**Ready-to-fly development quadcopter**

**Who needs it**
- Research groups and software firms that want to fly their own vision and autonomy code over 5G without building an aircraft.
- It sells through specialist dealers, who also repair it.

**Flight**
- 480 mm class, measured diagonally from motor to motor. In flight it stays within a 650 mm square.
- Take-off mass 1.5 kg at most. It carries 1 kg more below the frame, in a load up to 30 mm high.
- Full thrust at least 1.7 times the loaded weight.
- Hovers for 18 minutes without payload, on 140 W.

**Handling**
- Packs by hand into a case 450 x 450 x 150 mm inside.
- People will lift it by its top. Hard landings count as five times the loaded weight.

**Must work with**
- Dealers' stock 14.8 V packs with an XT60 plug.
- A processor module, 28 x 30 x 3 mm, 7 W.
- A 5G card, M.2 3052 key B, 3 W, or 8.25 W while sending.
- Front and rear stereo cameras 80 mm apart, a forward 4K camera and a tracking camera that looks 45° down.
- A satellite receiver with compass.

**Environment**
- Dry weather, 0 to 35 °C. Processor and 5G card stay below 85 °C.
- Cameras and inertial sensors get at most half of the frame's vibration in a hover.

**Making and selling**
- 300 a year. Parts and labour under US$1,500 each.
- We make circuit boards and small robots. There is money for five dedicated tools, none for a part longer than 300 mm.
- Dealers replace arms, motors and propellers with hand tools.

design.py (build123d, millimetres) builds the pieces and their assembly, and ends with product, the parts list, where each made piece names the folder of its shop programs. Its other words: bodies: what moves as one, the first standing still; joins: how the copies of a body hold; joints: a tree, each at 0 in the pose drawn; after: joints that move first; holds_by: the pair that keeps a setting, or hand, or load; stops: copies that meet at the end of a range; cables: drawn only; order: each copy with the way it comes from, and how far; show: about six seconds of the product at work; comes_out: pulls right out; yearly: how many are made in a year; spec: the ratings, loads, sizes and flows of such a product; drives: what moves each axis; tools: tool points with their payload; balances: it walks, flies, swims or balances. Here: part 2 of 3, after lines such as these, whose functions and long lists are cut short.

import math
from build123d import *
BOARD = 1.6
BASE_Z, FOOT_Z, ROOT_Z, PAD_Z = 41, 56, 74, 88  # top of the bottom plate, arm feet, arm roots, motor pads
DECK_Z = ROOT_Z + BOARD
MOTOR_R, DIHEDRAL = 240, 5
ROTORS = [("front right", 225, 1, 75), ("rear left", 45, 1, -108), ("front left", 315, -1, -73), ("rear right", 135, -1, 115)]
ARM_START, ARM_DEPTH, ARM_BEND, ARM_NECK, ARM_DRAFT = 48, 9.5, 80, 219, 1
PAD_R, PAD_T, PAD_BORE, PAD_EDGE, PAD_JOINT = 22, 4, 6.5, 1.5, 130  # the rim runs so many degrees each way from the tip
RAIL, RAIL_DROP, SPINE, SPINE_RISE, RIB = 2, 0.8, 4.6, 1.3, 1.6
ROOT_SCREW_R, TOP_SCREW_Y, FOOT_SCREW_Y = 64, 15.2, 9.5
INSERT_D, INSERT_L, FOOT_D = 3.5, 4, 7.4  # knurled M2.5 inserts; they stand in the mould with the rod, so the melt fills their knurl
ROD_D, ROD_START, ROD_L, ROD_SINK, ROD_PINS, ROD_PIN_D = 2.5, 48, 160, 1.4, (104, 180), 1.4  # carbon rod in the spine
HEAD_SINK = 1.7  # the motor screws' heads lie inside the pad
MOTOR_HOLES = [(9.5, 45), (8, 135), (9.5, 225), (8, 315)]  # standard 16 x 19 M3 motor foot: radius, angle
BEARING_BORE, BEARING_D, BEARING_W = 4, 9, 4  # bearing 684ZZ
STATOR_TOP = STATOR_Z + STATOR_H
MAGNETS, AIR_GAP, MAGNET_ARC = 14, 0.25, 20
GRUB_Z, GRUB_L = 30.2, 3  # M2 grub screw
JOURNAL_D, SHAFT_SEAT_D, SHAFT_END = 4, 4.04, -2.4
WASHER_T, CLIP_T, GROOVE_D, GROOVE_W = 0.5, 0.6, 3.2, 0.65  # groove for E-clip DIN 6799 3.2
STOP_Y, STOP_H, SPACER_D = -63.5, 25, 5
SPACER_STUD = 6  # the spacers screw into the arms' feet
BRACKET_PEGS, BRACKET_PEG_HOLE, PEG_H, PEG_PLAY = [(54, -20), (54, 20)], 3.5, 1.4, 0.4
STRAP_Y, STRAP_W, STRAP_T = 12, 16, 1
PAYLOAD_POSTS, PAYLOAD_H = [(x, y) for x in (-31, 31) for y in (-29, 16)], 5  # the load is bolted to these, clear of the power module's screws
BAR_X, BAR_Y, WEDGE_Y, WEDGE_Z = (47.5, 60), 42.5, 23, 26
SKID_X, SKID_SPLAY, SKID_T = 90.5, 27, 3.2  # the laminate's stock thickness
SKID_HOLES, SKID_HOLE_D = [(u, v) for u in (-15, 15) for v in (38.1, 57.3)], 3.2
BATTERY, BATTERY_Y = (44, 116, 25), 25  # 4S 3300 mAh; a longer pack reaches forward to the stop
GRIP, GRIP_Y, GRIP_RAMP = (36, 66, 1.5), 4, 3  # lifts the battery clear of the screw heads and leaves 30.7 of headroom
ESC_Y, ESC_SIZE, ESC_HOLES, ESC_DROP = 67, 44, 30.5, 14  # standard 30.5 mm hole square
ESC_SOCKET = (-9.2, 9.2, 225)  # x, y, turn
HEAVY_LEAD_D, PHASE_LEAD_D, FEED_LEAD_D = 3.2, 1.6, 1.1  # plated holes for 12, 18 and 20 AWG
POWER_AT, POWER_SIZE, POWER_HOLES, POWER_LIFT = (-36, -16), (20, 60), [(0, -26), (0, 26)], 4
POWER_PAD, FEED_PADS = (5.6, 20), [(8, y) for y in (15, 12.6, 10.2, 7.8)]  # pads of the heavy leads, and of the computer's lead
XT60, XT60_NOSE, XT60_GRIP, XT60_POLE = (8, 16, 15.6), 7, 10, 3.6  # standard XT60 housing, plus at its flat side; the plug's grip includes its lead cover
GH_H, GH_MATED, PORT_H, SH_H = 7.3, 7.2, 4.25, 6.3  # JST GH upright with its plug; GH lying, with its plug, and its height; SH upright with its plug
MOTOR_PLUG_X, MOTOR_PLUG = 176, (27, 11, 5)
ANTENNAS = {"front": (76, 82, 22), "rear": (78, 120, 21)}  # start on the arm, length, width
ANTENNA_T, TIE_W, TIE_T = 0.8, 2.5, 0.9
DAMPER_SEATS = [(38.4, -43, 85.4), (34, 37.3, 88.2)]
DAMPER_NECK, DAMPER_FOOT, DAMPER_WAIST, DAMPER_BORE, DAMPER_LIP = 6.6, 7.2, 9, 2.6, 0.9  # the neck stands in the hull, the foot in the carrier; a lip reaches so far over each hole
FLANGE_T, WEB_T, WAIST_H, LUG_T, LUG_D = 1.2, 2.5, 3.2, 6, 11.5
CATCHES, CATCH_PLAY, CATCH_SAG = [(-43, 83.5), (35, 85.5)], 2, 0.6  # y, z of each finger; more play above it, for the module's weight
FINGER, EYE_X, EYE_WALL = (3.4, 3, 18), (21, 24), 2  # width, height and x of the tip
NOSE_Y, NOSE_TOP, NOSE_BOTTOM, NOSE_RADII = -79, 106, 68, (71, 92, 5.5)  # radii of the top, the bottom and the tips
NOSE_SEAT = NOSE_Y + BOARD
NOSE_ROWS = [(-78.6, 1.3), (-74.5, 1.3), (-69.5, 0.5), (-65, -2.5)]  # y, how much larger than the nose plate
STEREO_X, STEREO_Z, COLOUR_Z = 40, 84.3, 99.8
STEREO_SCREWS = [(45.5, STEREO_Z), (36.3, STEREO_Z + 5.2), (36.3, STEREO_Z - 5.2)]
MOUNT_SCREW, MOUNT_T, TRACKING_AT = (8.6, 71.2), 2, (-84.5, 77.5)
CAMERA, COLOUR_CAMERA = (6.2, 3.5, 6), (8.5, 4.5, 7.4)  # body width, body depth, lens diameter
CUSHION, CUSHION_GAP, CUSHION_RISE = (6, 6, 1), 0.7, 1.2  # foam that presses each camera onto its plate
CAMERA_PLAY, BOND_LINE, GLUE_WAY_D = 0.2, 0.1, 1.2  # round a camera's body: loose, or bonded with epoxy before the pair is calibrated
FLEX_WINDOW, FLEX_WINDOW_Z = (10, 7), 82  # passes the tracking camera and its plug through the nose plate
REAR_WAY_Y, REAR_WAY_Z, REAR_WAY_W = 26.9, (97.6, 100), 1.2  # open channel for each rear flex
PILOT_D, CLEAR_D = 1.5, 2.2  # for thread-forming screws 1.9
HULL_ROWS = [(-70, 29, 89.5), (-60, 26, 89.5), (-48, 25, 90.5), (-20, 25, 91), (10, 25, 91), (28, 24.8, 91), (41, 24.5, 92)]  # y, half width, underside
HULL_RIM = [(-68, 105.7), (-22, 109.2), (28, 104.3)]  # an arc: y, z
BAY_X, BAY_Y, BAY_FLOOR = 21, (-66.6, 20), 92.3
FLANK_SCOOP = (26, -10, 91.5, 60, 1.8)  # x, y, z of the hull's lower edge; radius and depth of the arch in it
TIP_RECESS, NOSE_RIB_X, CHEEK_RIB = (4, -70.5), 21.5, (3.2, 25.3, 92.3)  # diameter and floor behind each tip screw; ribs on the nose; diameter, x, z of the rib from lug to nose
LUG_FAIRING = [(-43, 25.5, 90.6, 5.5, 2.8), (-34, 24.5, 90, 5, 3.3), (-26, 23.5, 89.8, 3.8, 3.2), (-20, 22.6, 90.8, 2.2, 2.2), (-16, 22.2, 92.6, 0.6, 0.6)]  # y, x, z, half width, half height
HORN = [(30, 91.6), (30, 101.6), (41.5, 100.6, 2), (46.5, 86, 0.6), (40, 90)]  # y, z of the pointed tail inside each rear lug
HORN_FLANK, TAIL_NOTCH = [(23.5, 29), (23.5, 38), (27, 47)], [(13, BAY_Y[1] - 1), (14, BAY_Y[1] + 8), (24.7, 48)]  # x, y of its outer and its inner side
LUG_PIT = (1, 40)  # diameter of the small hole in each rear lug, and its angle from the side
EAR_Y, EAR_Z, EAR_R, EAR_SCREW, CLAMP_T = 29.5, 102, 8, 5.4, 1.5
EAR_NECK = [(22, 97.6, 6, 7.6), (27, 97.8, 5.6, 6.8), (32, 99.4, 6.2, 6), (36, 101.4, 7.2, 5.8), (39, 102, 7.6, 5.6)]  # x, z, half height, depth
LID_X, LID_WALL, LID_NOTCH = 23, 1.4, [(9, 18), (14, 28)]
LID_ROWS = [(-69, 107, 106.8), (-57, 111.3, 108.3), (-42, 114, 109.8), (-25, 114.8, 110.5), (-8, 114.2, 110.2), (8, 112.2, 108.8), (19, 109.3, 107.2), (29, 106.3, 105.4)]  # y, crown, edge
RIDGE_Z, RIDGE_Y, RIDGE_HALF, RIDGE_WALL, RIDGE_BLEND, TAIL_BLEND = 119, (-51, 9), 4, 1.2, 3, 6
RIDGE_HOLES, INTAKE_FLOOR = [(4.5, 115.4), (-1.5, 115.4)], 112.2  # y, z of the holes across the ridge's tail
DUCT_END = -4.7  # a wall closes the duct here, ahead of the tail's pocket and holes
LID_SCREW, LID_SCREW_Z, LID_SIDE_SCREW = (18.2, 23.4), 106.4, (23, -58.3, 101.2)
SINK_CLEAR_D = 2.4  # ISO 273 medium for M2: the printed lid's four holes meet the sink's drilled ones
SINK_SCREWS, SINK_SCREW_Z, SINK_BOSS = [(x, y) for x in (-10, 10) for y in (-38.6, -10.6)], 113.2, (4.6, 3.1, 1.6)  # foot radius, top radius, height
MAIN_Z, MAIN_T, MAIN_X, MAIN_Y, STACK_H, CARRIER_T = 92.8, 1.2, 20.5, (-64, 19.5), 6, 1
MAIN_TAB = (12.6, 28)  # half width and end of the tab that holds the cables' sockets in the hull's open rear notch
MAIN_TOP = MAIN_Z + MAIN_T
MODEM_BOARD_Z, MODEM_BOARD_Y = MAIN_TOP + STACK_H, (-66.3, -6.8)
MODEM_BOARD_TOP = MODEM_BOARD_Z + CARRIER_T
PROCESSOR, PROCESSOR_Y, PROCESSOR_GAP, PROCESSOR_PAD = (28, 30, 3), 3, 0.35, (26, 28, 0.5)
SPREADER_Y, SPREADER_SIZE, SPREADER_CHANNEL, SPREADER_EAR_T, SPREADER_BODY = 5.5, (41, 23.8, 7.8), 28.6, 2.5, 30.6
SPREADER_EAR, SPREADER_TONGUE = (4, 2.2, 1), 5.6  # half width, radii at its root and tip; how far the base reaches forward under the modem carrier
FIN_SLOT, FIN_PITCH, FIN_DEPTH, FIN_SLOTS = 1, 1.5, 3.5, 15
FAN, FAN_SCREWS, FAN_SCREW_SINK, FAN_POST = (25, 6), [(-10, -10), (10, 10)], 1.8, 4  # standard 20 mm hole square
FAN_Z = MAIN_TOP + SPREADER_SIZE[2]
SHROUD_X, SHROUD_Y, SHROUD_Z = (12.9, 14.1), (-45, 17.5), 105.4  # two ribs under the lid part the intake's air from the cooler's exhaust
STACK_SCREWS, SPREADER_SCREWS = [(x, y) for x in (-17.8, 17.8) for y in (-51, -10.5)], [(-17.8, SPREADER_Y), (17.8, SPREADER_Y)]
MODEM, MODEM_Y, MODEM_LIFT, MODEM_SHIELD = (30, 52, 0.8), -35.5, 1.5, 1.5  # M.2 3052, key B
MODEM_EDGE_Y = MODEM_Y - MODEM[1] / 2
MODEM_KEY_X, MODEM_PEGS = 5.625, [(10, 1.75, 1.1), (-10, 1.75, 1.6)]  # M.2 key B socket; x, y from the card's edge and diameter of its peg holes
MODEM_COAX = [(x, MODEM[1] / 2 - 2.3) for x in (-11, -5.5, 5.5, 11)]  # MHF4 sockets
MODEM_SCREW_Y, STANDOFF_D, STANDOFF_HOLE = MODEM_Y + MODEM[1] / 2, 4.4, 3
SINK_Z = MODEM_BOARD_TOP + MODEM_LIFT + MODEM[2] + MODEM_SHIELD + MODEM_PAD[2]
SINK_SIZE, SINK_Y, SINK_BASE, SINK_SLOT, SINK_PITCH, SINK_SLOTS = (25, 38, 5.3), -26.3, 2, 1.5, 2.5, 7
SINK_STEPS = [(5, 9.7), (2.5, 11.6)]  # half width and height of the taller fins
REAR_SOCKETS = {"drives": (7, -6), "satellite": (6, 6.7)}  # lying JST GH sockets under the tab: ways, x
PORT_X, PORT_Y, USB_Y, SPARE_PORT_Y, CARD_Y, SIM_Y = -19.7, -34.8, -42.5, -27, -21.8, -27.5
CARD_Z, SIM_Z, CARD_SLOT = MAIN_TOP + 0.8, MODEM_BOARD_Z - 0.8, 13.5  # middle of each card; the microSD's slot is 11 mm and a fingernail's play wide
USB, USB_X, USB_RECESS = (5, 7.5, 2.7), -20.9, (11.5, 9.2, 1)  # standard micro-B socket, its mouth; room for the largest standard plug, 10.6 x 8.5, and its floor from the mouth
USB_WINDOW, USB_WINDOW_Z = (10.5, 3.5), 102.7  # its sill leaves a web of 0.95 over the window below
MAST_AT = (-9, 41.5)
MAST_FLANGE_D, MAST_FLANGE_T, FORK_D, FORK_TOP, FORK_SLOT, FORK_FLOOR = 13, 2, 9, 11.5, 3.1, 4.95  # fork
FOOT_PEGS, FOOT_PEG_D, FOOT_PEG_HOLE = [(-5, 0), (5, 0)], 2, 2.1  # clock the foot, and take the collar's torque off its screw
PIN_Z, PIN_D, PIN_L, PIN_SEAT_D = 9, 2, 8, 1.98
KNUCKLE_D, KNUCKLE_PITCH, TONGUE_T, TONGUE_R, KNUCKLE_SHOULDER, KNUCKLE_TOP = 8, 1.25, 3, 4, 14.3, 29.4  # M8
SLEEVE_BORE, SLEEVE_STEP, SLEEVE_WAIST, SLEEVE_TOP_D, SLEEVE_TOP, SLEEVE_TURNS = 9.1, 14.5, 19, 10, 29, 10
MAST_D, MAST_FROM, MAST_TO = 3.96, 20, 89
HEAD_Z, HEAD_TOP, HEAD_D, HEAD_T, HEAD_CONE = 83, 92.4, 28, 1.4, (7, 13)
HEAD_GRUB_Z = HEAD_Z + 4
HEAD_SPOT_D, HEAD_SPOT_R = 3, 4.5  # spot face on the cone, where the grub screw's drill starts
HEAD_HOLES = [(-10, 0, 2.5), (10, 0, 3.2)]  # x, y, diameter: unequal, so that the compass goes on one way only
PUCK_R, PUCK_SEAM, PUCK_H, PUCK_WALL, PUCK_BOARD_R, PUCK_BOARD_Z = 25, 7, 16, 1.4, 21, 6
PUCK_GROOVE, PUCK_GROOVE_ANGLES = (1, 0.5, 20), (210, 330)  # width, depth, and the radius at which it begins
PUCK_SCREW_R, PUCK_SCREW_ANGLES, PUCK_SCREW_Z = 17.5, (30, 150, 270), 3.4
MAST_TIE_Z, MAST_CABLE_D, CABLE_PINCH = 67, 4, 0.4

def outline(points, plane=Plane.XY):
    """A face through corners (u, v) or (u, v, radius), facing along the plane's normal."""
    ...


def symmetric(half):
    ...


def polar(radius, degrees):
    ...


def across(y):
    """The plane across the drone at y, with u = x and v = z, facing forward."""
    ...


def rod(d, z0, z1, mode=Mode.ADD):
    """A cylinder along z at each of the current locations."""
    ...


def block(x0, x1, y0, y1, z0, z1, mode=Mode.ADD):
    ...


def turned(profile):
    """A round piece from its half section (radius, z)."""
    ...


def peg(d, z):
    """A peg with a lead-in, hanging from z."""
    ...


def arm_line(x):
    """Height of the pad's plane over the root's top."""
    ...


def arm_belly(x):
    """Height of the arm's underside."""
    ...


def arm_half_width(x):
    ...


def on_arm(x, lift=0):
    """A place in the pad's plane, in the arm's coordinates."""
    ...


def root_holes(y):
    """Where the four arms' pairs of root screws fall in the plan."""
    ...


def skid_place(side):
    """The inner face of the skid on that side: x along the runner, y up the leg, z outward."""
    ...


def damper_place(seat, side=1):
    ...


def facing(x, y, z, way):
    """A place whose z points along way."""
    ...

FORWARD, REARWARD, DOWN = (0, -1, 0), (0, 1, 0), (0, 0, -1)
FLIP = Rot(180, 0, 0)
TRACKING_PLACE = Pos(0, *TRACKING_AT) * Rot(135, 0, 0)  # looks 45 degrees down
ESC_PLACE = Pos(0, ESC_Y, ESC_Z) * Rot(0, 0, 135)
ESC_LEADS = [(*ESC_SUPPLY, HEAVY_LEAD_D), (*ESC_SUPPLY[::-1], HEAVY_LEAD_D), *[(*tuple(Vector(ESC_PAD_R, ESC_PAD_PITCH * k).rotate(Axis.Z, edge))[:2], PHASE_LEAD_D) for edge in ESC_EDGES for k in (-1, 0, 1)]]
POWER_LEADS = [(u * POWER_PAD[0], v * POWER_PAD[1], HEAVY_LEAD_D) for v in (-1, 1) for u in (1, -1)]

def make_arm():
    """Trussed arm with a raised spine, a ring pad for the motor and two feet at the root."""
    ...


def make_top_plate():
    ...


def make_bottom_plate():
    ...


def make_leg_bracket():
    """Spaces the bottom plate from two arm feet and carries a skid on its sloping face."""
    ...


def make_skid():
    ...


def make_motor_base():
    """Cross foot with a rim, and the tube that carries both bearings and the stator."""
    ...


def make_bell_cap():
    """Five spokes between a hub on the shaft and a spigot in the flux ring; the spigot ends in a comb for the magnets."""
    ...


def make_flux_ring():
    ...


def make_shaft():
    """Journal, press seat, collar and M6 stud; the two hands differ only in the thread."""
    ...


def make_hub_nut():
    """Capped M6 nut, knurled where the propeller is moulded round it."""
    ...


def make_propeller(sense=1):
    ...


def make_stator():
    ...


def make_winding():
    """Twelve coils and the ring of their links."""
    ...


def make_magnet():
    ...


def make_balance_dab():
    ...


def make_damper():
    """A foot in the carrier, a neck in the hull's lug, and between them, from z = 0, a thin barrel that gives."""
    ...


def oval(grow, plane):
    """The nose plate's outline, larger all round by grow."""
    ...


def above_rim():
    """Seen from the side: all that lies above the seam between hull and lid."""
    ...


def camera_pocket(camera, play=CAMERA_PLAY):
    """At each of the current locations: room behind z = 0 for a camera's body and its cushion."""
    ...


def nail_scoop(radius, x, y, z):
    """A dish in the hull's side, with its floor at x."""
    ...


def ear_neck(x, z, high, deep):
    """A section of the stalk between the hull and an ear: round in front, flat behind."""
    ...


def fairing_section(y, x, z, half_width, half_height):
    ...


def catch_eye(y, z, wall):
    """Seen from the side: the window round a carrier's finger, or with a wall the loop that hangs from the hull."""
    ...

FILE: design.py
def make_hull():
    """Open-topped tray for the boards, with the nose bezel, two ears for the rear cameras, four damper lugs and four eyes."""
    with BuildPart() as waist:
        loft([outline(symmetric([(half - 1, under, 3.5), (half + 0.3, 99, 12), (LID_X + 0.2, 110)]), across(y)) for y, half, under in HULL_ROWS])
        extrude(above_rim(), amount=40, both=True, mode=Mode.SUBTRACT)
        block(-40, 40, -72, HULL_RIM[0][0], HULL_RIM[0][1], 115, Mode.SUBTRACT)
        x, y, z, radius, depth = FLANK_SCOOP
        with Locations([Pos(side * x, y, z) * Rot(0, side * 20, 0) * Pos(side * (radius - depth - 1.2), 0, 0) for side in (-1, 1)]):
            Cylinder(radius, 24, mode=Mode.SUBTRACT)
    with BuildPart() as nose_ribs:
        loft([oval(grow + 0.5, across(y)) for y, grow in NOSE_ROWS])
        with BuildSketch(Plane.XY.offset(STEREO_Z)):
            with Locations((0, NOSE_ROWS[2][0] - 2)), GridLocations(2 * NOSE_RIB_X, 0, 2, 1):
                SlotOverall(9, 1.4, rotation=90)
        extrude(amount=30, mode=Mode.INTERSECT)
    with BuildPart() as nose:
        loft([oval(grow, across(y)) for y, grow in NOSE_ROWS])
        add(nose_ribs.part)
        extrude(above_rim(), amount=40, both=True, mode=Mode.SUBTRACT)
    with BuildPart() as tub:
        loft([oval(grow, across(y)) for y, grow in ((NOSE_Y, -1), (-71, -1.2), (-66.6, -3.4))], ruled=True)
        block(-33.5, 33.5, -80, -60, 60, 110, Mode.INTERSECT)
        block(-6, 6, NOSE_Y, -71, COLOUR_Z - 6, 110, Mode.SUBTRACT)
        with Locations([facing(side * MOUNT_SCREW[0], NOSE_Y, MOUNT_SCREW[1], REARWARD) for side in (-1, 1)]):
            rod(5.4, 0, 14, Mode.SUBTRACT)
    with BuildPart() as ear:
        with BuildSketch():
            with Locations((0, EAR_Y - 2)):
                Ellipse(EAR_R, 4.5)
            add(outline([(0, 0), (EAR_R, 0), (EAR_R, EAR_Y - 2), (0, EAR_Y - 2)]), mode=Mode.INTERSECT)
            add(outline([(0, EAR_Y - 2), (EAR_R, EAR_Y - 2), (EAR_R, EAR_Y), (0, EAR_Y)]))
        revolve(axis=Axis.Y)
    with BuildPart() as horns:
        extrude(outline(HORN, Plane.YZ), amount=30, both=True)
        extrude(outline(symmetric(HORN_FLANK)), amount=110, mode=Mode.INTERSECT)
    with BuildPart() as eyes:
        for at in CATCHES:
            extrude(catch_eye(*at, EYE_WALL), amount=(EYE_X[1] - EYE_X[0]) / 2, both=True)
    with BuildPart() as windows:
        for at in CATCHES:
            extrude(catch_eye(*at, 0), amount=EYE_X[1] - EYE_X[0], both=True)
    with BuildPart() as hull:
        add([waist.part, nose.part, horns.part])
        for side in (-1, 1):
            with Locations((side * STEREO_X, 0, EAR_Z)):
                add(ear.part)
            loft([ear_neck(side * x, z, high, deep) for x, z, high, deep in EAR_NECK])
            with Locations(facing(side * CHEEK_RIB[1], 0, CHEEK_RIB[2], REARWARD)):
                rod(CHEEK_RIB[0], NOSE_ROWS[2][0], DAMPER_SEATS[0][1])
            loft([fairing_section(y, side * x, *rest) for y, x, *rest in LUG_FAIRING])
            for seat in DAMPER_SEATS:
                x, y, z = seat
                with Locations(damper_place(seat, side)):
                    rod(LUG_D, WAIST_H, WAIST_H + LUG_T)
                extrude(outline([(side * u, v) for u, v in ((22, 92), (x - 7, z + 1.6), (x - 4, z + 4), (x - 8, z + 6.8), (22, z + 10))], across(y)), amount=4, both=True)
                with Locations(damper_place(seat, side)):
                    rod(DAMPER_NECK, WAIST_H, WAIST_H + LUG_T, Mode.SUBTRACT)
                    rod(DAMPER_NECK + 2 * DAMPER_LIP + 0.6, WAIST_H + LUG_T, WAIST_H + LUG_T + 3, Mode.SUBTRACT)
            with Locations(damper_place(DAMPER_SEATS[1], side) * facing(0, 0, WAIST_H + LUG_T / 2, (*polar(1, 90 - side * (90 - LUG_PIT[1])), 0))):
                rod(LUG_PIT[0], LUG_D / 2 - 1, LUG_D / 2 + 1, Mode.SUBTRACT)
        # the bay, its open floor and the notch behind it
        block(-BAY_X, BAY_X, *BAY_Y, BAY_FLOOR, 115, Mode.SUBTRACT)
        block(-BAY_X, BAY_X, -71, BAY_Y[0], BAY_FLOOR, 103, Mode.SUBTRACT)
        extrude(outline(symmetric(TAIL_NOTCH), Plane.XY.offset(85)), amount=30, mode=Mode.SUBTRACT)
        with BuildSketch(Plane.XY.offset(85)):
            with Locations((0, -32), (0, 8)):
                RectangleRounded(27, 36, 3)
        extrude(amount=10, mode=Mode.SUBTRACT)
        # the eyes of the catches, and the bosses of the boards
        with GridLocations(sum(EYE_X), 0, 2, 1):
            add(eyes.part)
            add(windows.part, mode=Mode.SUBTRACT)
        with Locations(*STACK_SCREWS, *SPREADER_SCREWS):
            rod(5, MAIN_Z - 4.6, MAIN_Z)
            rod(PILOT_D, MAIN_Z - 4.6, MAIN_Z, Mode.SUBTRACT)
        # the nose
        add(tub.part, mode=Mode.SUBTRACT)
        extrude(oval(0.3, across(NOSE_SEAT)), amount=3, mode=Mode.SUBTRACT)
        with Locations(facing(0, NOSE_SEAT, COLOUR_Z, FORWARD)):
            camera_pocket(COLOUR_CAMERA)
        block(-3.5, 3.5, NOSE_SEAT, -70, COLOUR_Z - 7, COLOUR_Z - 2, Mode.SUBTRACT)  # the flexes are laid into open ways, not threaded
        for side in (-1, 1):
            with Locations(facing(side * STEREO_X, NOSE_SEAT, STEREO_Z, FORWARD), facing(side * STEREO_X, EAR_Y, EAR_Z, REARWARD)):
                camera_pocket(CAMERA, BOND_LINE)
            with Locations([facing(side * STEREO_X, y, z + dz * CAMERA[0] / 2, way) for y, z, way in ((NOSE_SEAT, STEREO_Z, FORWARD), (EAR_Y, EAR_Z, REARWARD)) for dz in (-1, 1)]):
                rod(GLUE_WAY_D, -CAMERA[1], 0, Mode.SUBTRACT)
            block(side * 30, side * STEREO_X, NOSE_SEAT, NOSE_SEAT + CAMERA[1], STEREO_Z - 2.5, STEREO_Z + 2.5, Mode.SUBTRACT)
            front, back = REAR_WAY_Y - REAR_WAY_W / 2, REAR_WAY_Y + REAR_WAY_W / 2
            block(side * 12, side * (LID_X + 4.5), front, back, REAR_WAY_Z[0], 115, Mode.SUBTRACT)  # open upward, under the lid
            block(side * (LID_X + 1.6), side * STEREO_X, front, EAR_Y, *REAR_WAY_Z, Mode.SUBTRACT)  # open rearward, along the stalk
            block(side * (LID_X + 1.6), side * (LID_X + 4.5), front, EAR_Y, REAR_WAY_Z[0], 115, Mode.SUBTRACT)
            with Locations(facing(side * STEREO_SCREWS[0][0], 0, STEREO_Z, REARWARD)):
                rod(TIP_RECESS[0], TIP_RECESS[1], NOSE_ROWS[-1][0], Mode.SUBTRACT)
            with Locations([facing(side * x, NOSE_SEAT, z, REARWARD) for x, z in (*STEREO_SCREWS, MOUNT_SCREW)]):
                rod(PILOT_D, 0, 5.6, Mode.SUBTRACT)
            with Locations([facing(side * STEREO_X + dx, EAR_Y, EAR_Z, FORWARD) for dx in (-EAR_SCREW, EAR_SCREW)]):
                rod(PILOT_D, 0, EAR_R, Mode.SUBTRACT)
            with Locations((side * LID_SCREW[0], LID_SCREW[1])):
                rod(PILOT_D, LID_SCREW_Z - 7, 110, Mode.SUBTRACT)
            with Locations(facing(side * LID_SIDE_SCREW[0], *LID_SIDE_SCREW[1:], (side, 0, 0))):
                rod(6, -2, 3.4)
                rod(4, 0, 5, Mode.SUBTRACT)
                rod(CLEAR_D, -4, 0, Mode.SUBTRACT)
        # ports, card slots and vents through both sides
        with BuildSketch(Plane.YZ):
            with Locations((SPARE_PORT_Y + 0.5, 103.2)):
                RectangleRounded(18.5, 4.6, 1)
            with Locations((USB_Y, USB_WINDOW_Z)):
                RectangleRounded(*USB_WINDOW, 1)
            add(outline([(y, z, 1) for y, z in ((PORT_Y - 6, MAIN_TOP - 0.2), (CARD_Y + CARD_SLOT / 2, MAIN_TOP - 0.2), (CARD_Y + CARD_SLOT / 2, MODEM_BOARD_Z), (PORT_Y - 6, MODEM_BOARD_Z))]))
            with Locations((-61, 95.3)):
                SlotOverall(12, 2.4)
            for y in (-7, 3.4):
                add(outline([(y - 3.4, 103.8, 0.8), (y - 2.4, 97.6, 0.8), (y + 2.4, 97.6, 0.8), (y + 3.4, 103.8, 0.8)]))
        extrude(amount=30, both=True, mode=Mode.SUBTRACT)
        with BuildSketch(Plane.YZ.offset(USB_X - USB_RECESS[2])):  # lets a USB plug's body come up to its socket
            with Locations((USB_Y, MODEM_BOARD_TOP + USB[2] / 2)):
                RectangleRounded(*USB_RECESS[:2], 1)
        extrude(amount=-5, mode=Mode.SUBTRACT)
        nail_scoop(6, -BAY_X - 1, CARD_Y, CARD_Z)
        nail_scoop(7.5, BAY_X + 0.8, SIM_Y, SIM_Z)
    return hull.part


def lid_section(y, crown, edge, half):
    with BuildSketch(across(y)) as section:
        with BuildLine():
            ThreePointArc((-half, edge), (0, crown), (half, edge))
            Polyline((half, edge), (half, 100), (-half, 100), (-half, edge))
        make_face()
    return section.sketch


def ridge_section(y, crown):
    """The ridge across y: its flanks run out into the lid's crown."""
    foot = crown - 0.25
    x = RIDGE_HALF + 0.6 * (RIDGE_Z - foot)
    return outline(symmetric([(x + 4, foot - 3), (x + 4, foot - 1.1), (x, foot, RIDGE_BLEND), (RIDGE_HALF, RIDGE_Z, 1)]), across(y))


def ridge_room(y0, y1, floor, corner=0.5):
    """The hollow of the ridge, from y0 back to y1 and down to floor."""
    top, half = RIDGE_Z - RIDGE_WALL, RIDGE_HALF - 0.6 * RIDGE_WALL
    with BuildPart() as room:
        extrude(outline(symmetric([(half + 0.6 * (top - floor), floor, corner), (half, top, 1)]), across(y1)), amount=y1 - y0)
    return room.part


def make_lid():
    """Crowned cover with a ridge that leads air from its intake over the modem's sink to the fan."""
    front, rear = HULL_RIM[0][0] + 0.2, HULL_RIM[2][0]
    with BuildPart() as panel:
        loft([lid_section(y, crown + 0.4, edge + 0.4, LID_X) for y, crown, edge in LID_ROWS])
        extrude(outline(symmetric([(7, RIDGE_Y[0] - 3), (11.5, front - 2)]), Plane.XY.offset(95)), amount=25, mode=Mode.INTERSECT)
    with BuildPart() as ridge:
        loft([ridge_section(y, crown) for y, crown, _ in LID_ROWS])
        mouth, tail = RIDGE_Y
        side_view = [(mouth - 11, 105), (mouth - 11, RIDGE_Z - 9), (mouth + 0.6, RIDGE_Z + 0.5), (tail, RIDGE_Z + 0.5), (tail, 112.6, TAIL_BLEND), (tail + 9, 108.8), (tail + 9, 105)]
        extrude(outline(side_view, Plane.YZ), amount=LID_X, both=True, mode=Mode.INTERSECT)
    with BuildPart() as pocket:
        add(ridge_room(DUCT_END + RIDGE_WALL, rear, 108))
        loft([lid_section(y, crown + 0.2, edge + 0.2, LID_X) for y, crown, edge in LID_ROWS], mode=Mode.SUBTRACT)
    width, length, height = SINK_SIZE
    sink_y, seat = (SINK_Y - length / 2, SINK_Y + length / 2), SINK_Z + height
    with BuildPart() as shroud:  # two ribs, and between them a seat that shuts the way over the sink's sides
        for side in (-1, 1):
            block(side * SHROUD_X[0], side * SHROUD_X[1], *SHROUD_Y, SHROUD_Z, RIDGE_Z)
        block(-SHROUD_X[0], SHROUD_X[0], SHROUD_Y[0], sink_y[1] - 0.5, seat, RIDGE_Z)
        loft([lid_section(y, crown - 0.5, edge - 0.5, LID_X) for y, crown, edge in LID_ROWS], mode=Mode.INTERSECT)
    with BuildPart() as lid:
        loft([lid_section(*row, LID_X) for row in LID_ROWS])
        add([panel.part, ridge.part])
        with Locations([(x, y, SINK_SCREW_Z + 0.2) for x, y in SINK_SCREWS]):
            Cone(*SINK_BOSS)
        loft([lid_section(y, crown - LID_WALL, edge - LID_WALL + 0.4, BAY_X - 0.3) for y, crown, edge in LID_ROWS], mode=Mode.SUBTRACT)
        with Locations([(side * LID_SCREW[0], LID_SCREW[1]) for side in (-1, 1)]):
            rod(5.6, 102, LID_SCREW_Z)
        extrude(above_rim(), amount=30, both=True, mode=Mode.INTERSECT)
        extrude(outline(symmetric([(LID_X + 0.5, front, 8), (LID_X + 0.5, rear, 3), (*LID_NOTCH[1], 2), (*LID_NOTCH[0], 1)]), Plane.XY.offset(95)), amount=30, mode=Mode.INTERSECT)
        add(shroud.part)
        block(-SHROUD_X[0], SHROUD_X[0], sink_y[0] - 0.3, sink_y[1], SINK_Z, seat, Mode.SUBTRACT)
        add([ridge_room(front, mouth - 1, INTAKE_FLOOR, 1.2), ridge_room(mouth - 1, DUCT_END, 109), pocket.part], mode=Mode.SUBTRACT)
        with Locations((0, SPREADER_Y)):  # room for the fan's corners
            room = FAN[0] / 2 + 0.3
            block(-room, room, -room, room, FAN_Z, FAN_Z + FAN[1] + 0.15, Mode.SUBTRACT)
        for side in (-1, 1):  # tabs for the side screws
            _, y, z = LID_SIDE_SCREW
            block(side * 16.4, side * (BAY_X - 0.1), y - 3, y + 3, z - 2.6, 107.9)
            with Locations(facing(side * BAY_X, y, z, (side, 0, 0))):
                rod(PILOT_D, -5, 0, Mode.SUBTRACT)
            with Locations((side * LID_SCREW[0], LID_SCREW[1])):
                rod(CLEAR_D, 100, LID_SCREW_Z, Mode.SUBTRACT)
                rod(4, LID_SCREW_Z, 112, Mode.SUBTRACT)
        with Locations(SINK_SCREWS):
            rod(SINK_CLEAR_D, 108, SINK_SCREW_Z, Mode.SUBTRACT)
            rod(4.4, SINK_SCREW_Z, 120, Mode.SUBTRACT)
        with Locations([facing(0, y, z, (1, 0, 0)) for y, z in RIDGE_HOLES]):
            Cylinder(0.9, 20, mode=Mode.SUBTRACT)
    return lid.part


def make_nose_plate():
    """Carries the front cameras; x is the drone's, y is up."""
    with BuildPart() as plate:
        with BuildSketch():
            add(oval(0, Plane.XY))
            with Locations((0, COLOUR_Z)):
                Circle(COLOUR_CAMERA[2] / 2 + 0.15, mode=Mode.SUBTRACT)
            with Locations((0, FLEX_WINDOW_Z)):
                RectangleRounded(*FLEX_WINDOW, 1, mode=Mode.SUBTRACT)
            for side in (-1, 1):
                for d, places in ((CAMERA[2] + 0.3, [(STEREO_X, STEREO_Z)]), (2, [*STEREO_SCREWS, MOUNT_SCREW]), (1.6, [(17, 100.2), (17, 73.4)]), (1.4, [(5.8, 101.7)]),
                                  (2, [(12.6, 95), (21.6, 95), (31.2, 78.6), (31.2, 95.2)])):
                    with Locations([(side * x, z) for x, z in places]):
                        Circle(d / 2, mode=Mode.SUBTRACT)
                for x, z, length, width, turn in ((16.5, 82.1, 12, 5, 0), (17.1, 95, 9, 1.2, 0), (31.2, 86.9, 16.6, 1.2, 90), (32, 86.9, 11, 2.6, 90)):
                    with Locations((side * x, z)):
                        SlotOverall(length, width, rotation=turn, mode=Mode.SUBTRACT)
        extrude(amount=BOARD)
    return plate.part


def make_tracking_mount():
    y, z = TRACKING_AT
    with BuildPart() as mount:
        extrude(outline(symmetric([(10.8, 68.6, 2), (10.8, 75.6, 2), (6, 80.4), (5.8, 88.5), (4.2, 90.5), (4.2, 94.7, 0.8)]), across(NOSE_Y)), amount=MOUNT_T)
        extrude(outline([(NOSE_Y, z - 3.5), (y + 3.5, z - 3.5), (y - 3.5, z + 3.5), (y - 3.5, z + 6, 1), (y, z + 9), (y, z + 10.5), (NOSE_Y, z + 10.5)], Plane.YZ), amount=5.6, both=True)
        for rib_z in (89.6, 92.4):
            block(-3.6, 3.6, NOSE_Y - 3.2, NOSE_Y, rib_z, rib_z + 1.2)
        with Locations(TRACKING_PLACE):
            rod(CAMERA[2] + 0.2, -1, 1, Mode.SUBTRACT)
            with Locations((0, 0, -1)):
                camera_pocket((CAMERA[0], 14))
        with Locations([facing(side * MOUNT_SCREW[0], NOSE_Y, MOUNT_SCREW[1], FORWARD) for side in (-1, 1)]):
            rod(CLEAR_D, 0, MOUNT_T, Mode.SUBTRACT)
    return mount.part


def make_camera_clamp():
    with BuildPart() as clamp:
        with BuildSketch():
            Circle(EAR_R - 0.7)
            Circle(CAMERA[2] / 2 + 0.15, mode=Mode.SUBTRACT)
            with GridLocations(2 * EAR_SCREW, 0, 2, 1):
                Circle(CLEAR_D / 2, mode=Mode.SUBTRACT)
        extrude(amount=CLAMP_T)
    return clamp.part


def fin_slots():
    """y of each slot in the spreader, and the x of its two ends: those in line with a fan screw stop at its post."""
    slots, out = [], SPREADER_BODY / 2 + 2
    for y in (FIN_PITCH * (k - (FIN_SLOTS - 1) / 2) for k in range(FIN_SLOTS)):
        stops = [math.copysign(abs(u) - (FAN_POST + FIN_SLOT) / 2, u) for u, v in FAN_SCREWS if abs(v - y) < FAN_POST / 2]
        slots.append((y, -math.copysign(out, stops[0]), stops[0]) if stops else (y, -out, out))
    return slots


def make_heat_spreader():
    """Covers the processor and stands on two eared feet; the fan blows down through its fins and out at both sides"""
    width, length, height = SPREADER_SIZE
    body, ear, root, tip = SPREADER_BODY / 2, *SPREADER_EAR
    underside = PROCESSOR[2] + PROCESSOR_GAP
    with BuildPart() as spreader:
        extrude(outline(symmetric([(body, -length / 2), (body, -ear, root), (width / 2, -ear, tip), (width / 2, ear, tip), (body, ear, root), (body, length / 2)])), amount=SPREADER_EAR_T)
        block(-body, body, -length / 2, length / 2, 0, height)
        block(-body, body, -length / 2 - SPREADER_TONGUE, 0, underside, height - FIN_DEPTH)
        block(-SPREADER_CHANNEL / 2, SPREADER_CHANNEL / 2, -length, length, 0, underside, Mode.SUBTRACT)
        for side in (-1, 1):
            block(-width, width, side * (ear + root), side * length, 0, underside, Mode.SUBTRACT)
        with BuildSketch(Plane.XY.offset(height)):
            for y, x0, x1 in fin_slots():
                with Locations(((x0 + x1) / 2, y)):
                    SlotCenterToCenter(abs(x1 - x0), FIN_SLOT)
        extrude(amount=-FIN_DEPTH, mode=Mode.SUBTRACT)
        with Locations(FAN_SCREWS):
            rod(2, 0, height, Mode.SUBTRACT)
        with Locations([(x, y - SPREADER_Y) for x, y in SPREADER_SCREWS]):
            rod(CLEAR_D, 0, height, Mode.SUBTRACT)
    return spreader.part


def make_modem_sink():
    """Hangs from the lid's four screws; its fins rise into the ridge, so that the intake's air must pass between them"""
    width, length, height = SINK_SIZE
    with BuildPart() as sink:
        for half, high in ((width / 2, height), *SINK_STEPS):
            block(-half, half, -length / 2, length / 2, 0, high)
        with GridLocations(SINK_PITCH, 0, SINK_SLOTS, 1):
            block(-SINK_SLOT / 2, SINK_SLOT / 2, -length / 2, length / 2, SINK_BASE, SINK_STEPS[-1][1], Mode.SUBTRACT)
        with Locations([(x, y - SINK_Y) for x, y in SINK_SCREWS]):
            rod(2, 0, height, Mode.SUBTRACT)
    return sink.part


# ---------------------------------------------------------------- Circuit boards, bare

def circuit_board(corners, holes, thickness=BOARD):
    """holes: (x, y, diameter)."""
    with BuildPart() as board:
        extrude(outline(corners), amount=thickness)
        for x, y, d in holes:
            with Locations((x, y)):
                rod(d, 0, thickness, Mode.SUBTRACT)
    return board.part


def make_mainboard():
    corners = symmetric([(MAIN_X, MAIN_Y[0], 1.5), (MAIN_X, MAIN_Y[1], 1.5), (MAIN_TAB[0], MAIN_Y[1], 1), (*MAIN_TAB, 0.5)])
    return circuit_board(corners, [*[(*p, STANDOFF_HOLE) for p in STACK_SCREWS], *[(*p, CLEAR_D) for p in SPREADER_SCREWS]], MAIN_T)


def make_modem_carrier():
    front, rear = MODEM_BOARD_Y
    corners = symmetric([(16, front, 1), (16, -54.5, 1), (MAIN_X, -54.5, 1), (MAIN_X, rear, 1.5)])
    return circuit_board(corners, [*[(*p, CLEAR_D) for p in STACK_SCREWS], (0, MODEM_SCREW_Y, STANDOFF_HOLE), *[(x, MODEM_EDGE_Y + y, d) for x, y, d in MODEM_PEGS]], CARRIER_T)


def make_speed_controller():
    half, hole = ESC_SIZE / 2, ESC_HOLES / 2
    return circuit_board(symmetric([(half, -half, half - hole), (half, half, half - hole)]), [*[(x, y, 3.2) for x in (-hole, hole) for y in (-hole, hole)], *ESC_LEADS])


def make_power_module():
    x, y = POWER_SIZE[0] / 2, POWER_SIZE[1] / 2
    return circuit_board(symmetric([(x, -y, 2), (x, y, 2)]), [*[(*p, 3.2) for p in POWER_HOLES], *POWER_LEADS, *[(*p, FEED_LEAD_D) for p in FEED_PADS]])


def make_satellite_board():
    with BuildPart() as board:
        rod(2 * PUCK_BOARD_R, 0, CARRIER_T)
        with Locations([polar(PUCK_SCREW_R, angle) for angle in PUCK_SCREW_ANGLES]):
            rod(CLEAR_D, 0, CARRIER_T, Mode.SUBTRACT)
    return board.part


# ---------------------------------------------------------------- Mast and puck

def make_mast_foot():
    flange, fork = MAST_FLANGE_D / 2, FORK_D / 2
    with BuildPart() as foot:
        add(turned([(1.5, 0), (flange, 0), (flange, MAST_FLANGE_T), (fork, MAST_FLANGE_T), (fork, FORK_TOP - 0.5), (fork - 0.5, FORK_TOP), (1.5, FORK_TOP)]))
        with Locations(FOOT_PEGS):
            rod(FOOT_PEG_D, -PEG_H, 0)
        block(-FORK_SLOT / 2, FORK_SLOT / 2, -flange, flange, FORK_FLOOR, FORK_TOP, Mode.SUBTRACT)
        with Locations(facing(0, 0, PIN_Z, (1, 0, 0))):
            Cylinder(PIN_SEAT_D / 2, FORK_D, mode=Mode.SUBTRACT)
    return foot.part


def make_mast_knuckle():
    """Threaded socket for the rod. The tongue's square front corner stops it upright, its rear edge lying down."""
    r, low = KNUCKLE_D / 2, PIN_Z - TONGUE_R
    with BuildPart() as knuckle:
        add(turned([(0, low), (r, low), (r, KNUCKLE_TOP - 0.8), (r - 0.8, KNUCKLE_TOP), (2, KNUCKLE_TOP), (2, MAST_FROM), (0, MAST_FROM)]))
        for side in (-1, 1):
            block(side * TONGUE_T / 2, side * r, -r, r, low, KNUCKLE_SHOULDER, Mode.SUBTRACT)
        with BuildSketch(Plane.YZ):
            add(outline([(0, low - 1), (r + 1, low - 1), (r + 1, PIN_Z), (0, PIN_Z)]))
            with Locations((0, PIN_Z)):
                Circle(TONGUE_R, mode=Mode.SUBTRACT)
        extrude(amount=r, both=True, mode=Mode.SUBTRACT)
        with Locations(facing(0, 0, PIN_Z, (1, 0, 0))):
            Cylinder(PIN_D / 2 + 0.025, KNUCKLE_D, mode=Mode.SUBTRACT)
    return knuckle.part

def make_mast_collar():
    """Screws down the knuckle, over the fork and onto the foot's flange."""
    r, bore = MAST_FLANGE_D / 2, SLEEVE_BORE / 2
    return turned([(bore + 0.3, MAST_FLANGE_T), (r - 0.3, MAST_FLANGE_T), (r, MAST_FLANGE_T + 0.3), (r, SLEEVE_WAIST), (SLEEVE_TOP_D / 2, SLEEVE_TOP), (KNUCKLE_D / 2, SLEEVE_TOP),
                   (KNUCKLE_D / 2, SLEEVE_STEP), (bore, SLEEVE_STEP), (bore, MAST_FLANGE_T + 0.3)])


def make_mast_head():
    """Bonded to the rod in a jig that holds its two holes in line with the hinge pin; the grub screw keeps it so while the glue sets."""
    disc = HEAD_TOP - HEAD_T
    with BuildPart() as head:
        add(turned([(2.3, HEAD_Z), (HEAD_CONE[0] / 2, HEAD_Z), (HEAD_CONE[1] / 2, disc), (HEAD_D / 2, disc), (HEAD_D / 2, HEAD_TOP), (0, HEAD_TOP), (0, MAST_TO), (2, MAST_TO), (2, HEAD_Z + 0.3)]))
        for x, y, d in HEAD_HOLES:
            with Locations((x, y)):
                rod(d, disc, HEAD_TOP, Mode.SUBTRACT)
        with Locations(facing(0, 0, HEAD_GRUB_Z, (-1, 0, 0))):
            rod(HEAD_SPOT_D, HEAD_SPOT_R, HEAD_CONE[1] / 2, Mode.SUBTRACT)
            rod(2, 0, HEAD_SPOT_R, Mode.SUBTRACT)
    return head.part


def puck_body(inset):
    """The puck's skin, or with an inset the room inside it."""
    r, low, high = PUCK_R - inset, inset, PUCK_H - inset
    with BuildPart() as body:
        with BuildSketch(Plane.XZ) as section:
            with BuildLine():
                Polyline((0, high), (0, low), (HEAD_D / 2, low))
                ThreePointArc((HEAD_D / 2, low), (r - 4, low + 1.9), (r + 2, PUCK_SEAM + 0.5))
                ThreePointArc((r + 2, PUCK_SEAM + 0.5), (r - 10, high - 2.1), (0, high))
            make_face()
            fillet(section.vertices().sort_by(Axis.X)[-1], 3.8 - inset)
        revolve(axis=Axis.Z)
    return body.part


def puck_shell(top):
    """One half of the puck, with its half of the spout that grips the cable; the bosses of both halves pinch the board."""
    screws = [polar(PUCK_SCREW_R, angle) for angle in PUCK_SCREW_ANGLES]
    spout = facing(0, 0, PUCK_SEAM, REARWARD)
    with BuildPart() as bosses:
        with Locations(screws):
            rod(*((4.6, PUCK_BOARD_Z + CARRIER_T, PUCK_H) if top else (6, 0, PUCK_BOARD_Z)))
        add(puck_body(0.3), mode=Mode.INTERSECT)
    with BuildPart() as grooves:
        width, depth, start = PUCK_GROOVE
        with Locations([Rot(0, 0, angle) for angle in PUCK_GROOVE_ANGLES]):
            block(start, PUCK_R + 2, -width / 2, width / 2, PUCK_SEAM, PUCK_H)
        add(puck_body(depth), mode=Mode.SUBTRACT)
    with BuildPart() as shell:
        add(puck_body(0))
        with Locations(spout):
            rod(MAST_CABLE_D + 3, PUCK_R - 4, PUCK_R + 3)
        add(puck_body(PUCK_WALL), mode=Mode.SUBTRACT)
        with Locations(spout):
            rod(MAST_CABLE_D - CABLE_PINCH, PUCK_R - 5, PUCK_R + 3, Mode.SUBTRACT)
        split(bisect_by=Plane.XY.offset(PUCK_SEAM), keep=Keep.TOP if top else Keep.BOTTOM)
        add(bosses.part)
        if top:
            add(grooves.part, mode=Mode.SUBTRACT)
        else:
            for x, y, d in HEAD_HOLES:
                with Locations((x, y)):
                    add(peg(d - PEG_PLAY, 0))
        with Locations(screws):
            if top:
                rod(PILOT_D, PUCK_BOARD_Z, PUCK_H - 4, Mode.SUBTRACT)
            else:
                rod(CLEAR_D, 0, PUCK_BOARD_Z, Mode.SUBTRACT)
                rod(4, 0, PUCK_SCREW_Z, Mode.SUBTRACT)
    return shell.part


def make_puck_top():
    return puck_shell(True)


def make_puck_bottom():
    return puck_shell(False)


# ---------------------------------------------------------------- Bought parts

SCREW_HEADS = {("ISO4762", 2.5): (4.5, 2.5), ("ISO7380", 2.5): (4.7, 1.4), ("ISO7380", 3): (5.7, 1.65), ("ISO7045", 2): (4, 1.6), ("TAPPING", 1.9): (3.6, 1.58), ("TAPPING", 2.9): (5.5, 2.41),
               ("LOW", 3): (5.5, 1.3), ("THIN", 3): (6, 0.8)}


def make_screw(kind, d, length):
    across_head, high = SCREW_HEADS[kind, d]
    r = across_head / 2
    head = {"ISO4762": [(r, high, 0.2)], "THIN": [(r, high, 0.3)], "ISO7380": [(r, 0.2 * high), (0.8 * r, 0.62 * high), (0.42 * r, high)]}.get(kind, [(r, 0.5 * high), (0.88 * r, 0.8 * high), (0.6 * r, high)])
    point = (0.1 * d, 0.8 * d) if kind == "TAPPING" else (0.38 * d, 0.12 * d)
    with BuildPart() as screw:
        add(turned([(0, -length), (point[0], -length), (d / 2, point[1] - length), (d / 2, 0), (r, 0), *head, (0, high)]))
        with BuildSketch(Plane.XY.offset(high)):
            if kind in ("ISO4762", "ISO7380", "THIN"):
                RegularPolygon((0.4 if kind == "ISO4762" else 0.32) * d, 6, major_radius=False)
            else:
                Rectangle(r, 0.24 * r)
                Rectangle(0.24 * r, r)
        extrude(amount=-0.55 * high, mode=Mode.SUBTRACT)
    return screw.part


def make_sleeve(outside, bore, z0, z1):
    """Spacers, washers, inserts, pins and rods."""
    return turned([(bore / 2, z0), (outside / 2, z0), (outside / 2, z1), (bore / 2, z1)])


def make_spacer():
    """Male-female standoff: its stud goes into an arm's foot."""
    high = FOOT_Z - BASE_Z
    return turned([(1.25, 0), (SPACER_D / 2, 0), (SPACER_D / 2, high), (1.25, high), (1.25, high + SPACER_STUD - 0.3), (0.95, high + SPACER_STUD), (0, high + SPACER_STUD), (0, SPACER_STUD), (1.25, SPACER_STUD)])


def make_grub_screw():
    with BuildPart() as screw:
        add(turned([(0, -GRUB_L), (0.75, -GRUB_L), (1, 0.25 - GRUB_L), (1, 0), (0, 0)]))
        with BuildSketch():
            RegularPolygon(0.45, 6, major_radius=False)
        extrude(amount=-1.2, mode=Mode.SUBTRACT)
    return screw.part


def make_nut(d, flats, high, collar=0.0):
    with BuildPart() as nut:
        with BuildSketch():
            RegularPolygon(flats / 2, 6, major_radius=False)
        extrude(amount=high)
        rod(flats - 0.5, 0, high + collar)
        rod(d, 0, high + collar, Mode.SUBTRACT)
    return nut.part


def make_outer_ring():
    r = BEARING_D / 2
    return turned([(3.4, 0), (r, 0), (r, BEARING_W), (3.4, BEARING_W), (3.4, BEARING_W - 0.3), (2.85, BEARING_W - 0.3), (2.85, 0.3), (3.4, 0.3)])


def make_circlip():
    with BuildPart() as clip:
        with BuildSketch():
            Circle(3.5)
            Circle(GROOVE_D / 2, mode=Mode.SUBTRACT)
            add(outline([(0, -1.45), (2, -1.45), (4, -2.2), (4, 2.2), (2, 1.45), (0, 1.45)]), mode=Mode.SUBTRACT)
        extrude(amount=CLIP_T)
    return clip.part


def make_pack(size, radius=0.0):
    """A bought unit in a plain case that stands on z = 0."""
    with BuildPart() as pack:
        block(-size[0] / 2, size[0] / 2, -size[1] / 2, size[1] / 2, 0, size[2])
        if radius:
            fillet(pack.edges().filter_by(Axis.Y), radius)
    return pack.part


def make_grip_pad():
    """Ramped at both ends, so that the battery slides onto it."""
    width, length, thick = GRIP
    with BuildPart() as pad:
        extrude(outline(symmetric([(length / 2, 0), (length / 2, 0.3), (length / 2 - GRIP_RAMP, thick)]), Plane.YZ), amount=width / 2, both=True)
    return pad.part


def make_strap():
    """Hook-and-loop strap round the battery and under the bottom plate."""
    width, low, high = BATTERY[0], BASE_Z - BOARD, BASE_Z + GRIP[2] + BATTERY[2]
    with BuildPart() as strap:
        for grow, mode in ((STRAP_T, Mode.ADD), (0, Mode.SUBTRACT)):
            extrude(outline(symmetric([(width / 2 + grow, low - grow, 0.5 + grow), (width / 2 + grow, high + grow, 3 + grow)]), Plane.XZ), amount=STRAP_W / 2, both=True, mode=mode)
    return strap.part


def make_xt60(length, nose=0.0, mouth=0.0):
    """XT60 housing along y, keyed by two cut corners at the minus pole, which lies below; a nose goes into the other half's mouth."""
    thick, _, high = XT60
    key = lambda inset, y: outline(symmetric([(thick / 2 - 2.6, inset - high / 2), (thick / 2 - inset, 2.6 + inset - high / 2), (thick / 2 - inset, high / 2 - inset)]), across(y))
    with BuildPart() as plug:
        extrude(key(0, length / 2), amount=length)
        if nose:
            extrude(key(0.85, length / 2 + nose), amount=nose)
        if mouth:
            extrude(key(0.8, mouth - length / 2), amount=mouth, mode=Mode.SUBTRACT)
    return plug.part


def make_socket(size):
    """A board socket with its mouth toward -x."""
    depth, width, high = size
    with BuildPart() as socket:
        block(0, depth, -width / 2, width / 2, 0, high)
        block(0, 0.7 * depth, 0.6 - width / 2, width / 2 - 0.6, 0.2 * high, 0.8 * high, Mode.SUBTRACT)
    return socket.part


def make_camera(camera):
    """Camera module looking along z; the front of its body is z = 0."""
    width, depth, lens = camera
    with BuildPart() as module:
        block(-width / 2, width / 2, -width / 2, width / 2, -depth, 0)
        add(turned([(0, 0), (lens / 2, 0), (lens / 2, 2, 0.3), (0.32 * lens, 2), (0.2 * lens, 1.4), (0, 1.7)]))
    return module.part


def make_fan():
    size, high = FAN
    with BuildPart() as fan:
        with BuildSketch():
            RectangleRounded(size, size, 2)
            Circle(size / 2 - 0.9, mode=Mode.SUBTRACT)
            Circle(size / 5)
            with Locations(FAN_SCREWS):
                Circle(CLEAR_D / 2, mode=Mode.SUBTRACT)
        extrude(amount=high)
        with PolarLocations(size / 3, 7), Locations(Pos(0, 0, high / 2) * Rot(40, 0, 0)):
            Box(0.3 * size, 5, 0.5)
        with Locations(FAN_SCREWS):
            rod(4.2, high - FAN_SCREW_SINK, high, Mode.SUBTRACT)
    return fan.part


def make_modem():
    width, length, thick = MODEM
    with BuildPart() as modem:
        block(-width / 2, width / 2, 4 - length / 2, length / 2, 0, thick)
        block(-9.9, 9.9, -length / 2, 0, 0, thick)
        block(MODEM_KEY_X - 0.6, MODEM_KEY_X + 0.6, -length / 2, 3.5 - length / 2, 0, thick, Mode.SUBTRACT)
        with Locations(MODEM_COAX):
            rod(2, thick, thick + 0.6)
        block(1 - width / 2, width / 2 - 1, 6 - length / 2, length / 2 - 5, thick, thick + MODEM_SHIELD)
        with Locations((0, length / 2)):
            rod(CLEAR_D, 0, thick, Mode.SUBTRACT)
    return modem.part


def make_solder_post(bore, high):
    """Solder-on nut or spacer, with a pilot that stands in the board."""
    r, pilot = STANDOFF_D / 2, STANDOFF_HOLE / 2 - 0.1
    return turned([(bore / 2, -CARRIER_T), (pilot, -CARRIER_T), (pilot, 0), (r, 0), (r, high), (bore / 2, high)])


def make_modem_socket():
    """M.2 key B; y = 0 is the card's edge."""
    with BuildPart() as socket:
        block(-11, 11, -3.6, 3.6, 0, 3.2)
        block(-10, 10, 0, 3.6, MODEM_LIFT, MODEM_LIFT + MODEM[2], Mode.SUBTRACT)
        block(MODEM_KEY_X - 0.55, MODEM_KEY_X + 0.55, 0, 3.2, 0, 3.2)
        for x, y, d in MODEM_PEGS:
            with Locations((x, y)):
                rod(d - 0.1, -0.7, 0)
    return socket.part


def make_tie(x, antenna=None, gusset=0):
    """Cable tie round the arm at x, the motor leads below it, and an antenna strip if there is one. At the root it runs through the windows and under gussets so deep."""
    half, belly = 0 if gusset else arm_half_width(x) + 0.05, arm_belly(x) - arm_line(x) - gusset - 0.1
    top = [(ANTENNAS[antenna][2] / 2 + 0.02, SPINE_RISE + ANTENNA_T + 0.02)] if antenna else [(half, 0.1 - RAIL_DROP), (SPINE / 2, SPINE_RISE + 0.02)]
    half = max(half, top[0][0])
    inside = symmetric([(3.4, belly - 2.6), (half, belly), *([(half, SPINE_RISE - 0.5)] if antenna else []), *top])
    with BuildPart() as tie:
        with BuildSketch(Plane.YZ):
            add(outline(inside))
            offset(amount=TIE_T)
            add(outline(inside), mode=Mode.SUBTRACT)
        extrude(amount=TIE_W / 2, both=True)
        block(-2.2, 2.2, -2.2, 2.2, belly - 6.4, belly - 3)
    return tie.part


def make_mast_tie():
    with BuildPart() as tie:
        with BuildSketch():
            with Locations((0, MAST_CABLE_D / 2 + 0.1)):
                SlotCenterToCenter(MAST_CABLE_D + 0.2, MAST_CABLE_D + 2 * TIE_T, rotation=90)
                SlotCenterToCenter(MAST_CABLE_D + 0.2, MAST_CABLE_D, rotation=90, mode=Mode.SUBTRACT)
        extrude(amount=TIE_W / 2, both=True)
        block(-7, -2.4, -1.2, 3.2, -2, 2)
    return tie.part


def gh_width(ways):
    """Width of a JST GH socket, 1.25 pitch."""
    return 1.25 * (ways - 1) + 4.5


# ---------------------------------------------------------------- Places

ARMS = [Pos(0, 0, ROOT_Z) * Rot(0, 0, angle) for _, angle, _, _ in ROTORS]
PADS = [arm * on_arm(MOTOR_R) for arm in ARMS]
BELLS = [pad * Rot(0, 0, blades) for pad, (_, _, _, blades) in zip(PADS, ROTORS)]
FRONT_ARMS, REAR_ARMS = ARMS[0::2], ARMS[1::2]
FRONT_TIE, REAR_TIES, PAD_TIE, ROOT_TIE = 152, (135, 195), 205, 79.3
BEARING_ZS = (0, STATOR_TOP - BEARING_W)
MAST = Pos(*MAST_AT, DECK_Z)
PUCK = MAST * Pos(0, 0, HEAD_TOP)
SIDES = (-1, 1)
UNDER_Z = BASE_Z - BOARD
BELLY_SLOPE = math.degrees(math.atan2(arm_belly(ARM_NECK) + ARM_DEPTH, ARM_NECK - ARM_BEND))
PLUG_PLACE = Pos(MOTOR_PLUG_X, 0, arm_belly(MOTOR_PLUG_X)) * Rot(0, -BELLY_SLOPE, 0) * FLIP
MODEM_Z = MODEM_BOARD_TOP + MODEM_LIFT
BRACKET_FEET, SPACER_FEET = ([p for p in root_holes(FOOT_SCREW_Y) if (abs(p[0]) > BAR_X[0]) == outer] for outer in (True, False))
ESC_SOCKET_PLACE = ESC_PLACE * Pos(*ESC_SOCKET[:2], BOARD) * Rot(0, 0, ESC_SOCKET[2])
XT60_HALVES = Rot(0, 0, 180), Rot(0, 0, 180) * Pos(0, -(XT60[1] + XT60_GRIP) / 2)  # socket, plug
REAR_MOUTH_Y = MAIN_TAB[1] - 0.7
REAR_PLUG_Y = REAR_MOUTH_Y - 0.5

if __name__ == "__main__":
    arm, skid, bracket, damper, clamp = make_arm(), make_skid(), make_leg_bracket(), make_damper(), make_camera_clamp()
    base, cap, ring, shaft, nut = make_motor_base(), make_bell_cap(), make_flux_ring(), make_shaft(), make_hub_nut()
    stator, winding, magnet, dab, circlip, grub = make_stator(), make_winding(), make_magnet(), make_balance_dab(), make_circlip(), make_grub_screw()
    outer_ring, inner_ring, washer = make_outer_ring(), make_sleeve(5.6, BEARING_BORE, 0, BEARING_W), make_sleeve(5.5, 4.1, 0, WASHER_T)
    anticlockwise, clockwise, stereo = make_propeller(1), make_propeller(-1), make_camera(CAMERA)
    spine_rod, insert, lock_nut = make_sleeve(ROD_D, 0, 0, ROD_L), make_sleeve(INSERT_D, 2.5, -INSERT_L, 0), make_nut(2.5, 5, 2, 0.75)
    spacer, esc_post, power_post, stack_post = make_spacer(), make_sleeve(6, 3, 0, ESC_DROP), make_sleeve(5, 3.2, 0, POWER_LIFT), make_solder_post(CLEAR_D, STACK_H)
    m3, m3_long, m3_nut = make_screw("ISO7380", 3, 6), make_screw("ISO7380", 3, 12), make_nut(3, 5.5, 2.4, 1.6)
    top_screw, foot_screw, carrier_screw, skid_screw = make_screw("ISO4762", 2.5, 6), make_screw("ISO7380", 2.5, 20), make_screw("ISO7380", 2.5, 8), make_screw("TAPPING", 2.9, 9.5)
    short_screw, long_screw, stack_screw = make_screw("TAPPING", 1.9, 6.5), make_screw("TAPPING", 1.9, 8), make_screw("TAPPING", 1.9, 12)
    sink_screw, fan_screw, nylon_screw, spacer_screw = make_screw("ISO7045", 2, 6), make_screw("ISO7045", 2, 8), make_screw("LOW", 3, 6), make_screw("ISO7380", 2.5, 6)
    payload_post, payload_screw = make_sleeve(SPACER_D, 3, 0, PAYLOAD_H), make_screw("THIN", 3, 4)
    xt60_socket, xt60_plug = make_xt60(XT60[1], mouth=XT60_NOSE), make_xt60(XT60_GRIP, nose=XT60_NOSE)
    short_antenna, long_antenna = (make_pack((length, width, ANTENNA_T)) for _, length, width in ANTENNAS.values())
    pad_tie, root_tie, front_tie = make_tie(PAD_TIE), make_tie(ROOT_TIE, "front", gusset=3), make_tie(FRONT_TIE, "front")
    inner_tie, outer_tie = (make_tie(x, "rear") for x in REAR_TIES)
    motor_plug, flex_socket, cushion = make_pack(MOTOR_PLUG, 1), make_pack((9, 3, 1.5)), make_pack(CUSHION)
    rear_plugs = {ways: make_pack((gh_width(ways), GH_MATED, PORT_H)) for ways, _ in REAR_SOCKETS.values()}
    port = make_socket((4.1, gh_width(6), PORT_H))
    assembly = Compound(children=[
        Pos(0, 0, UNDER_Z) * make_bottom_plate(),  # Bottom plate-1
        Pos(0, 0, ROOT_Z) * make_top_plate(),  # Top plate-1
        *[a * arm for a in ARMS],  # Arm
        *[a * on_arm(ROD_START, -ROD_SINK) * Rot(0, 90, 0) * spine_rod for a in ARMS],  # Arm rod
        *[Pos(*p, ROOT_Z) * insert for p in root_holes(TOP_SCREW_Y)],  # Insert
        *[Pos(*p, FOOT_Z) * FLIP * insert for p in root_holes(FOOT_SCREW_Y)],  # Insert
        *[Pos(*p, DECK_Z) * top_screw for p in root_holes(TOP_SCREW_Y)],  # Top screw
        *[Pos(*p, UNDER_Z) * FLIP * foot_screw for p in BRACKET_FEET],  # Foot screw
        *[Pos(*p, UNDER_Z) * FLIP * spacer_screw for p in SPACER_FEET],  # Spacer screw
        *[Pos(*p, BASE_Z) * spacer for p in SPACER_FEET],  # Spacer
        *[Rot(0, 0, turn) * bracket for turn in (180, 0)],  # Leg bracket
        *[skid_place(side) * skid for side in SIDES],  # Skid
        *[skid_place(side) * Pos(*p, SKID_T) * skid_screw for side in SIDES for p in SKID_HOLES],  # Skid screw
        Pos(0, STOP_Y, BASE_Z) * make_sleeve(SPACER_D, 3, 0, STOP_H),  # Battery stop-1
        Pos(0, STOP_Y, UNDER_Z) * FLIP * m3,  # Stop screw-1
        *[Pos(*p, UNDER_Z - PAYLOAD_H) * payload_post for p in PAYLOAD_POSTS],  # Payload post
        *[Pos(*p, BASE_Z) * payload_screw for p in PAYLOAD_POSTS],  # Payload screw
        *[p * base for p in PADS],  # Motor base
        *[p * Pos(*polar(*hole), HEAD_SINK - PAD_T) * FLIP * m3 for p in PADS for hole in MOTOR_HOLES],  # Motor screw
        *[p * stator for p in PADS],  # Stator
        *[p * winding for p in PADS],  # Winding
        *[p * Pos(0, 0, z) * outer_ring for p in PADS for z in BEARING_ZS],  # Bearing outer ring
        *[p * Pos(0, 0, z) * inner_ring for p in BELLS for z in BEARING_ZS],  # Bearing inner ring
        *[p * ring for p in BELLS],  # Flux ring
        *[p * Rot(0, 0, 360 * k / MAGNETS) * magnet for p in BELLS for k in range(MAGNETS)],  # Magnet
        *[p * dab for p in BELLS],  # Balancing compound
        *[p * cap for p in BELLS],  # Bell cap
        *[p * facing(SHAFT_SEAT_D / 2 + GRUB_L, 0, GRUB_Z, (1, 0, 0)) * grub for p in BELLS],  # Grub screw
        *[p * shaft for p in BELLS[:2]],  # Shaft RH
        *[p * shaft for p in BELLS[2:]],  # Shaft LH
        *[p * Pos(0, 0, -WASHER_T) * washer for p in BELLS],  # Thrust washer
        *[p * Pos(0, 0, -WASHER_T - CLIP_T) * circlip for p in BELLS],  # Circlip
        *[p * nut for p in BELLS[:2]],  # Hub nut RH
        *[p * nut for p in BELLS[2:]],  # Hub nut LH
        *[p * anticlockwise for p in BELLS[:2]],  # Propeller CCW
        *[p * clockwise for p in BELLS[2:]],  # Propeller CW
        *[a * PLUG_PLACE * motor_plug for a in ARMS],  # Motor plug
        *[a * on_arm(ANTENNAS["front"][0] + ANTENNAS["front"][1] / 2, SPINE_RISE) * short_antenna for a in FRONT_ARMS],  # Front antenna
        *[a * on_arm(ANTENNAS["rear"][0] + ANTENNAS["rear"][1] / 2, SPINE_RISE) * long_antenna for a in REAR_ARMS],  # Rear antenna
        *[a * on_arm(PAD_TIE) * pad_tie for a in ARMS],  # Lead tie
        *[a * on_arm(ROOT_TIE) * root_tie for a in ARMS],  # Root tie
        *[a * on_arm(FRONT_TIE) * front_tie for a in FRONT_ARMS],  # Front antenna tie
        *[a * on_arm(REAR_TIES[0]) * inner_tie for a in REAR_ARMS],  # Inner antenna tie
        *[a * on_arm(REAR_TIES[1]) * outer_tie for a in REAR_ARMS],  # Outer antenna tie
        ESC_PLACE * make_speed_controller(),  # Speed controller-1
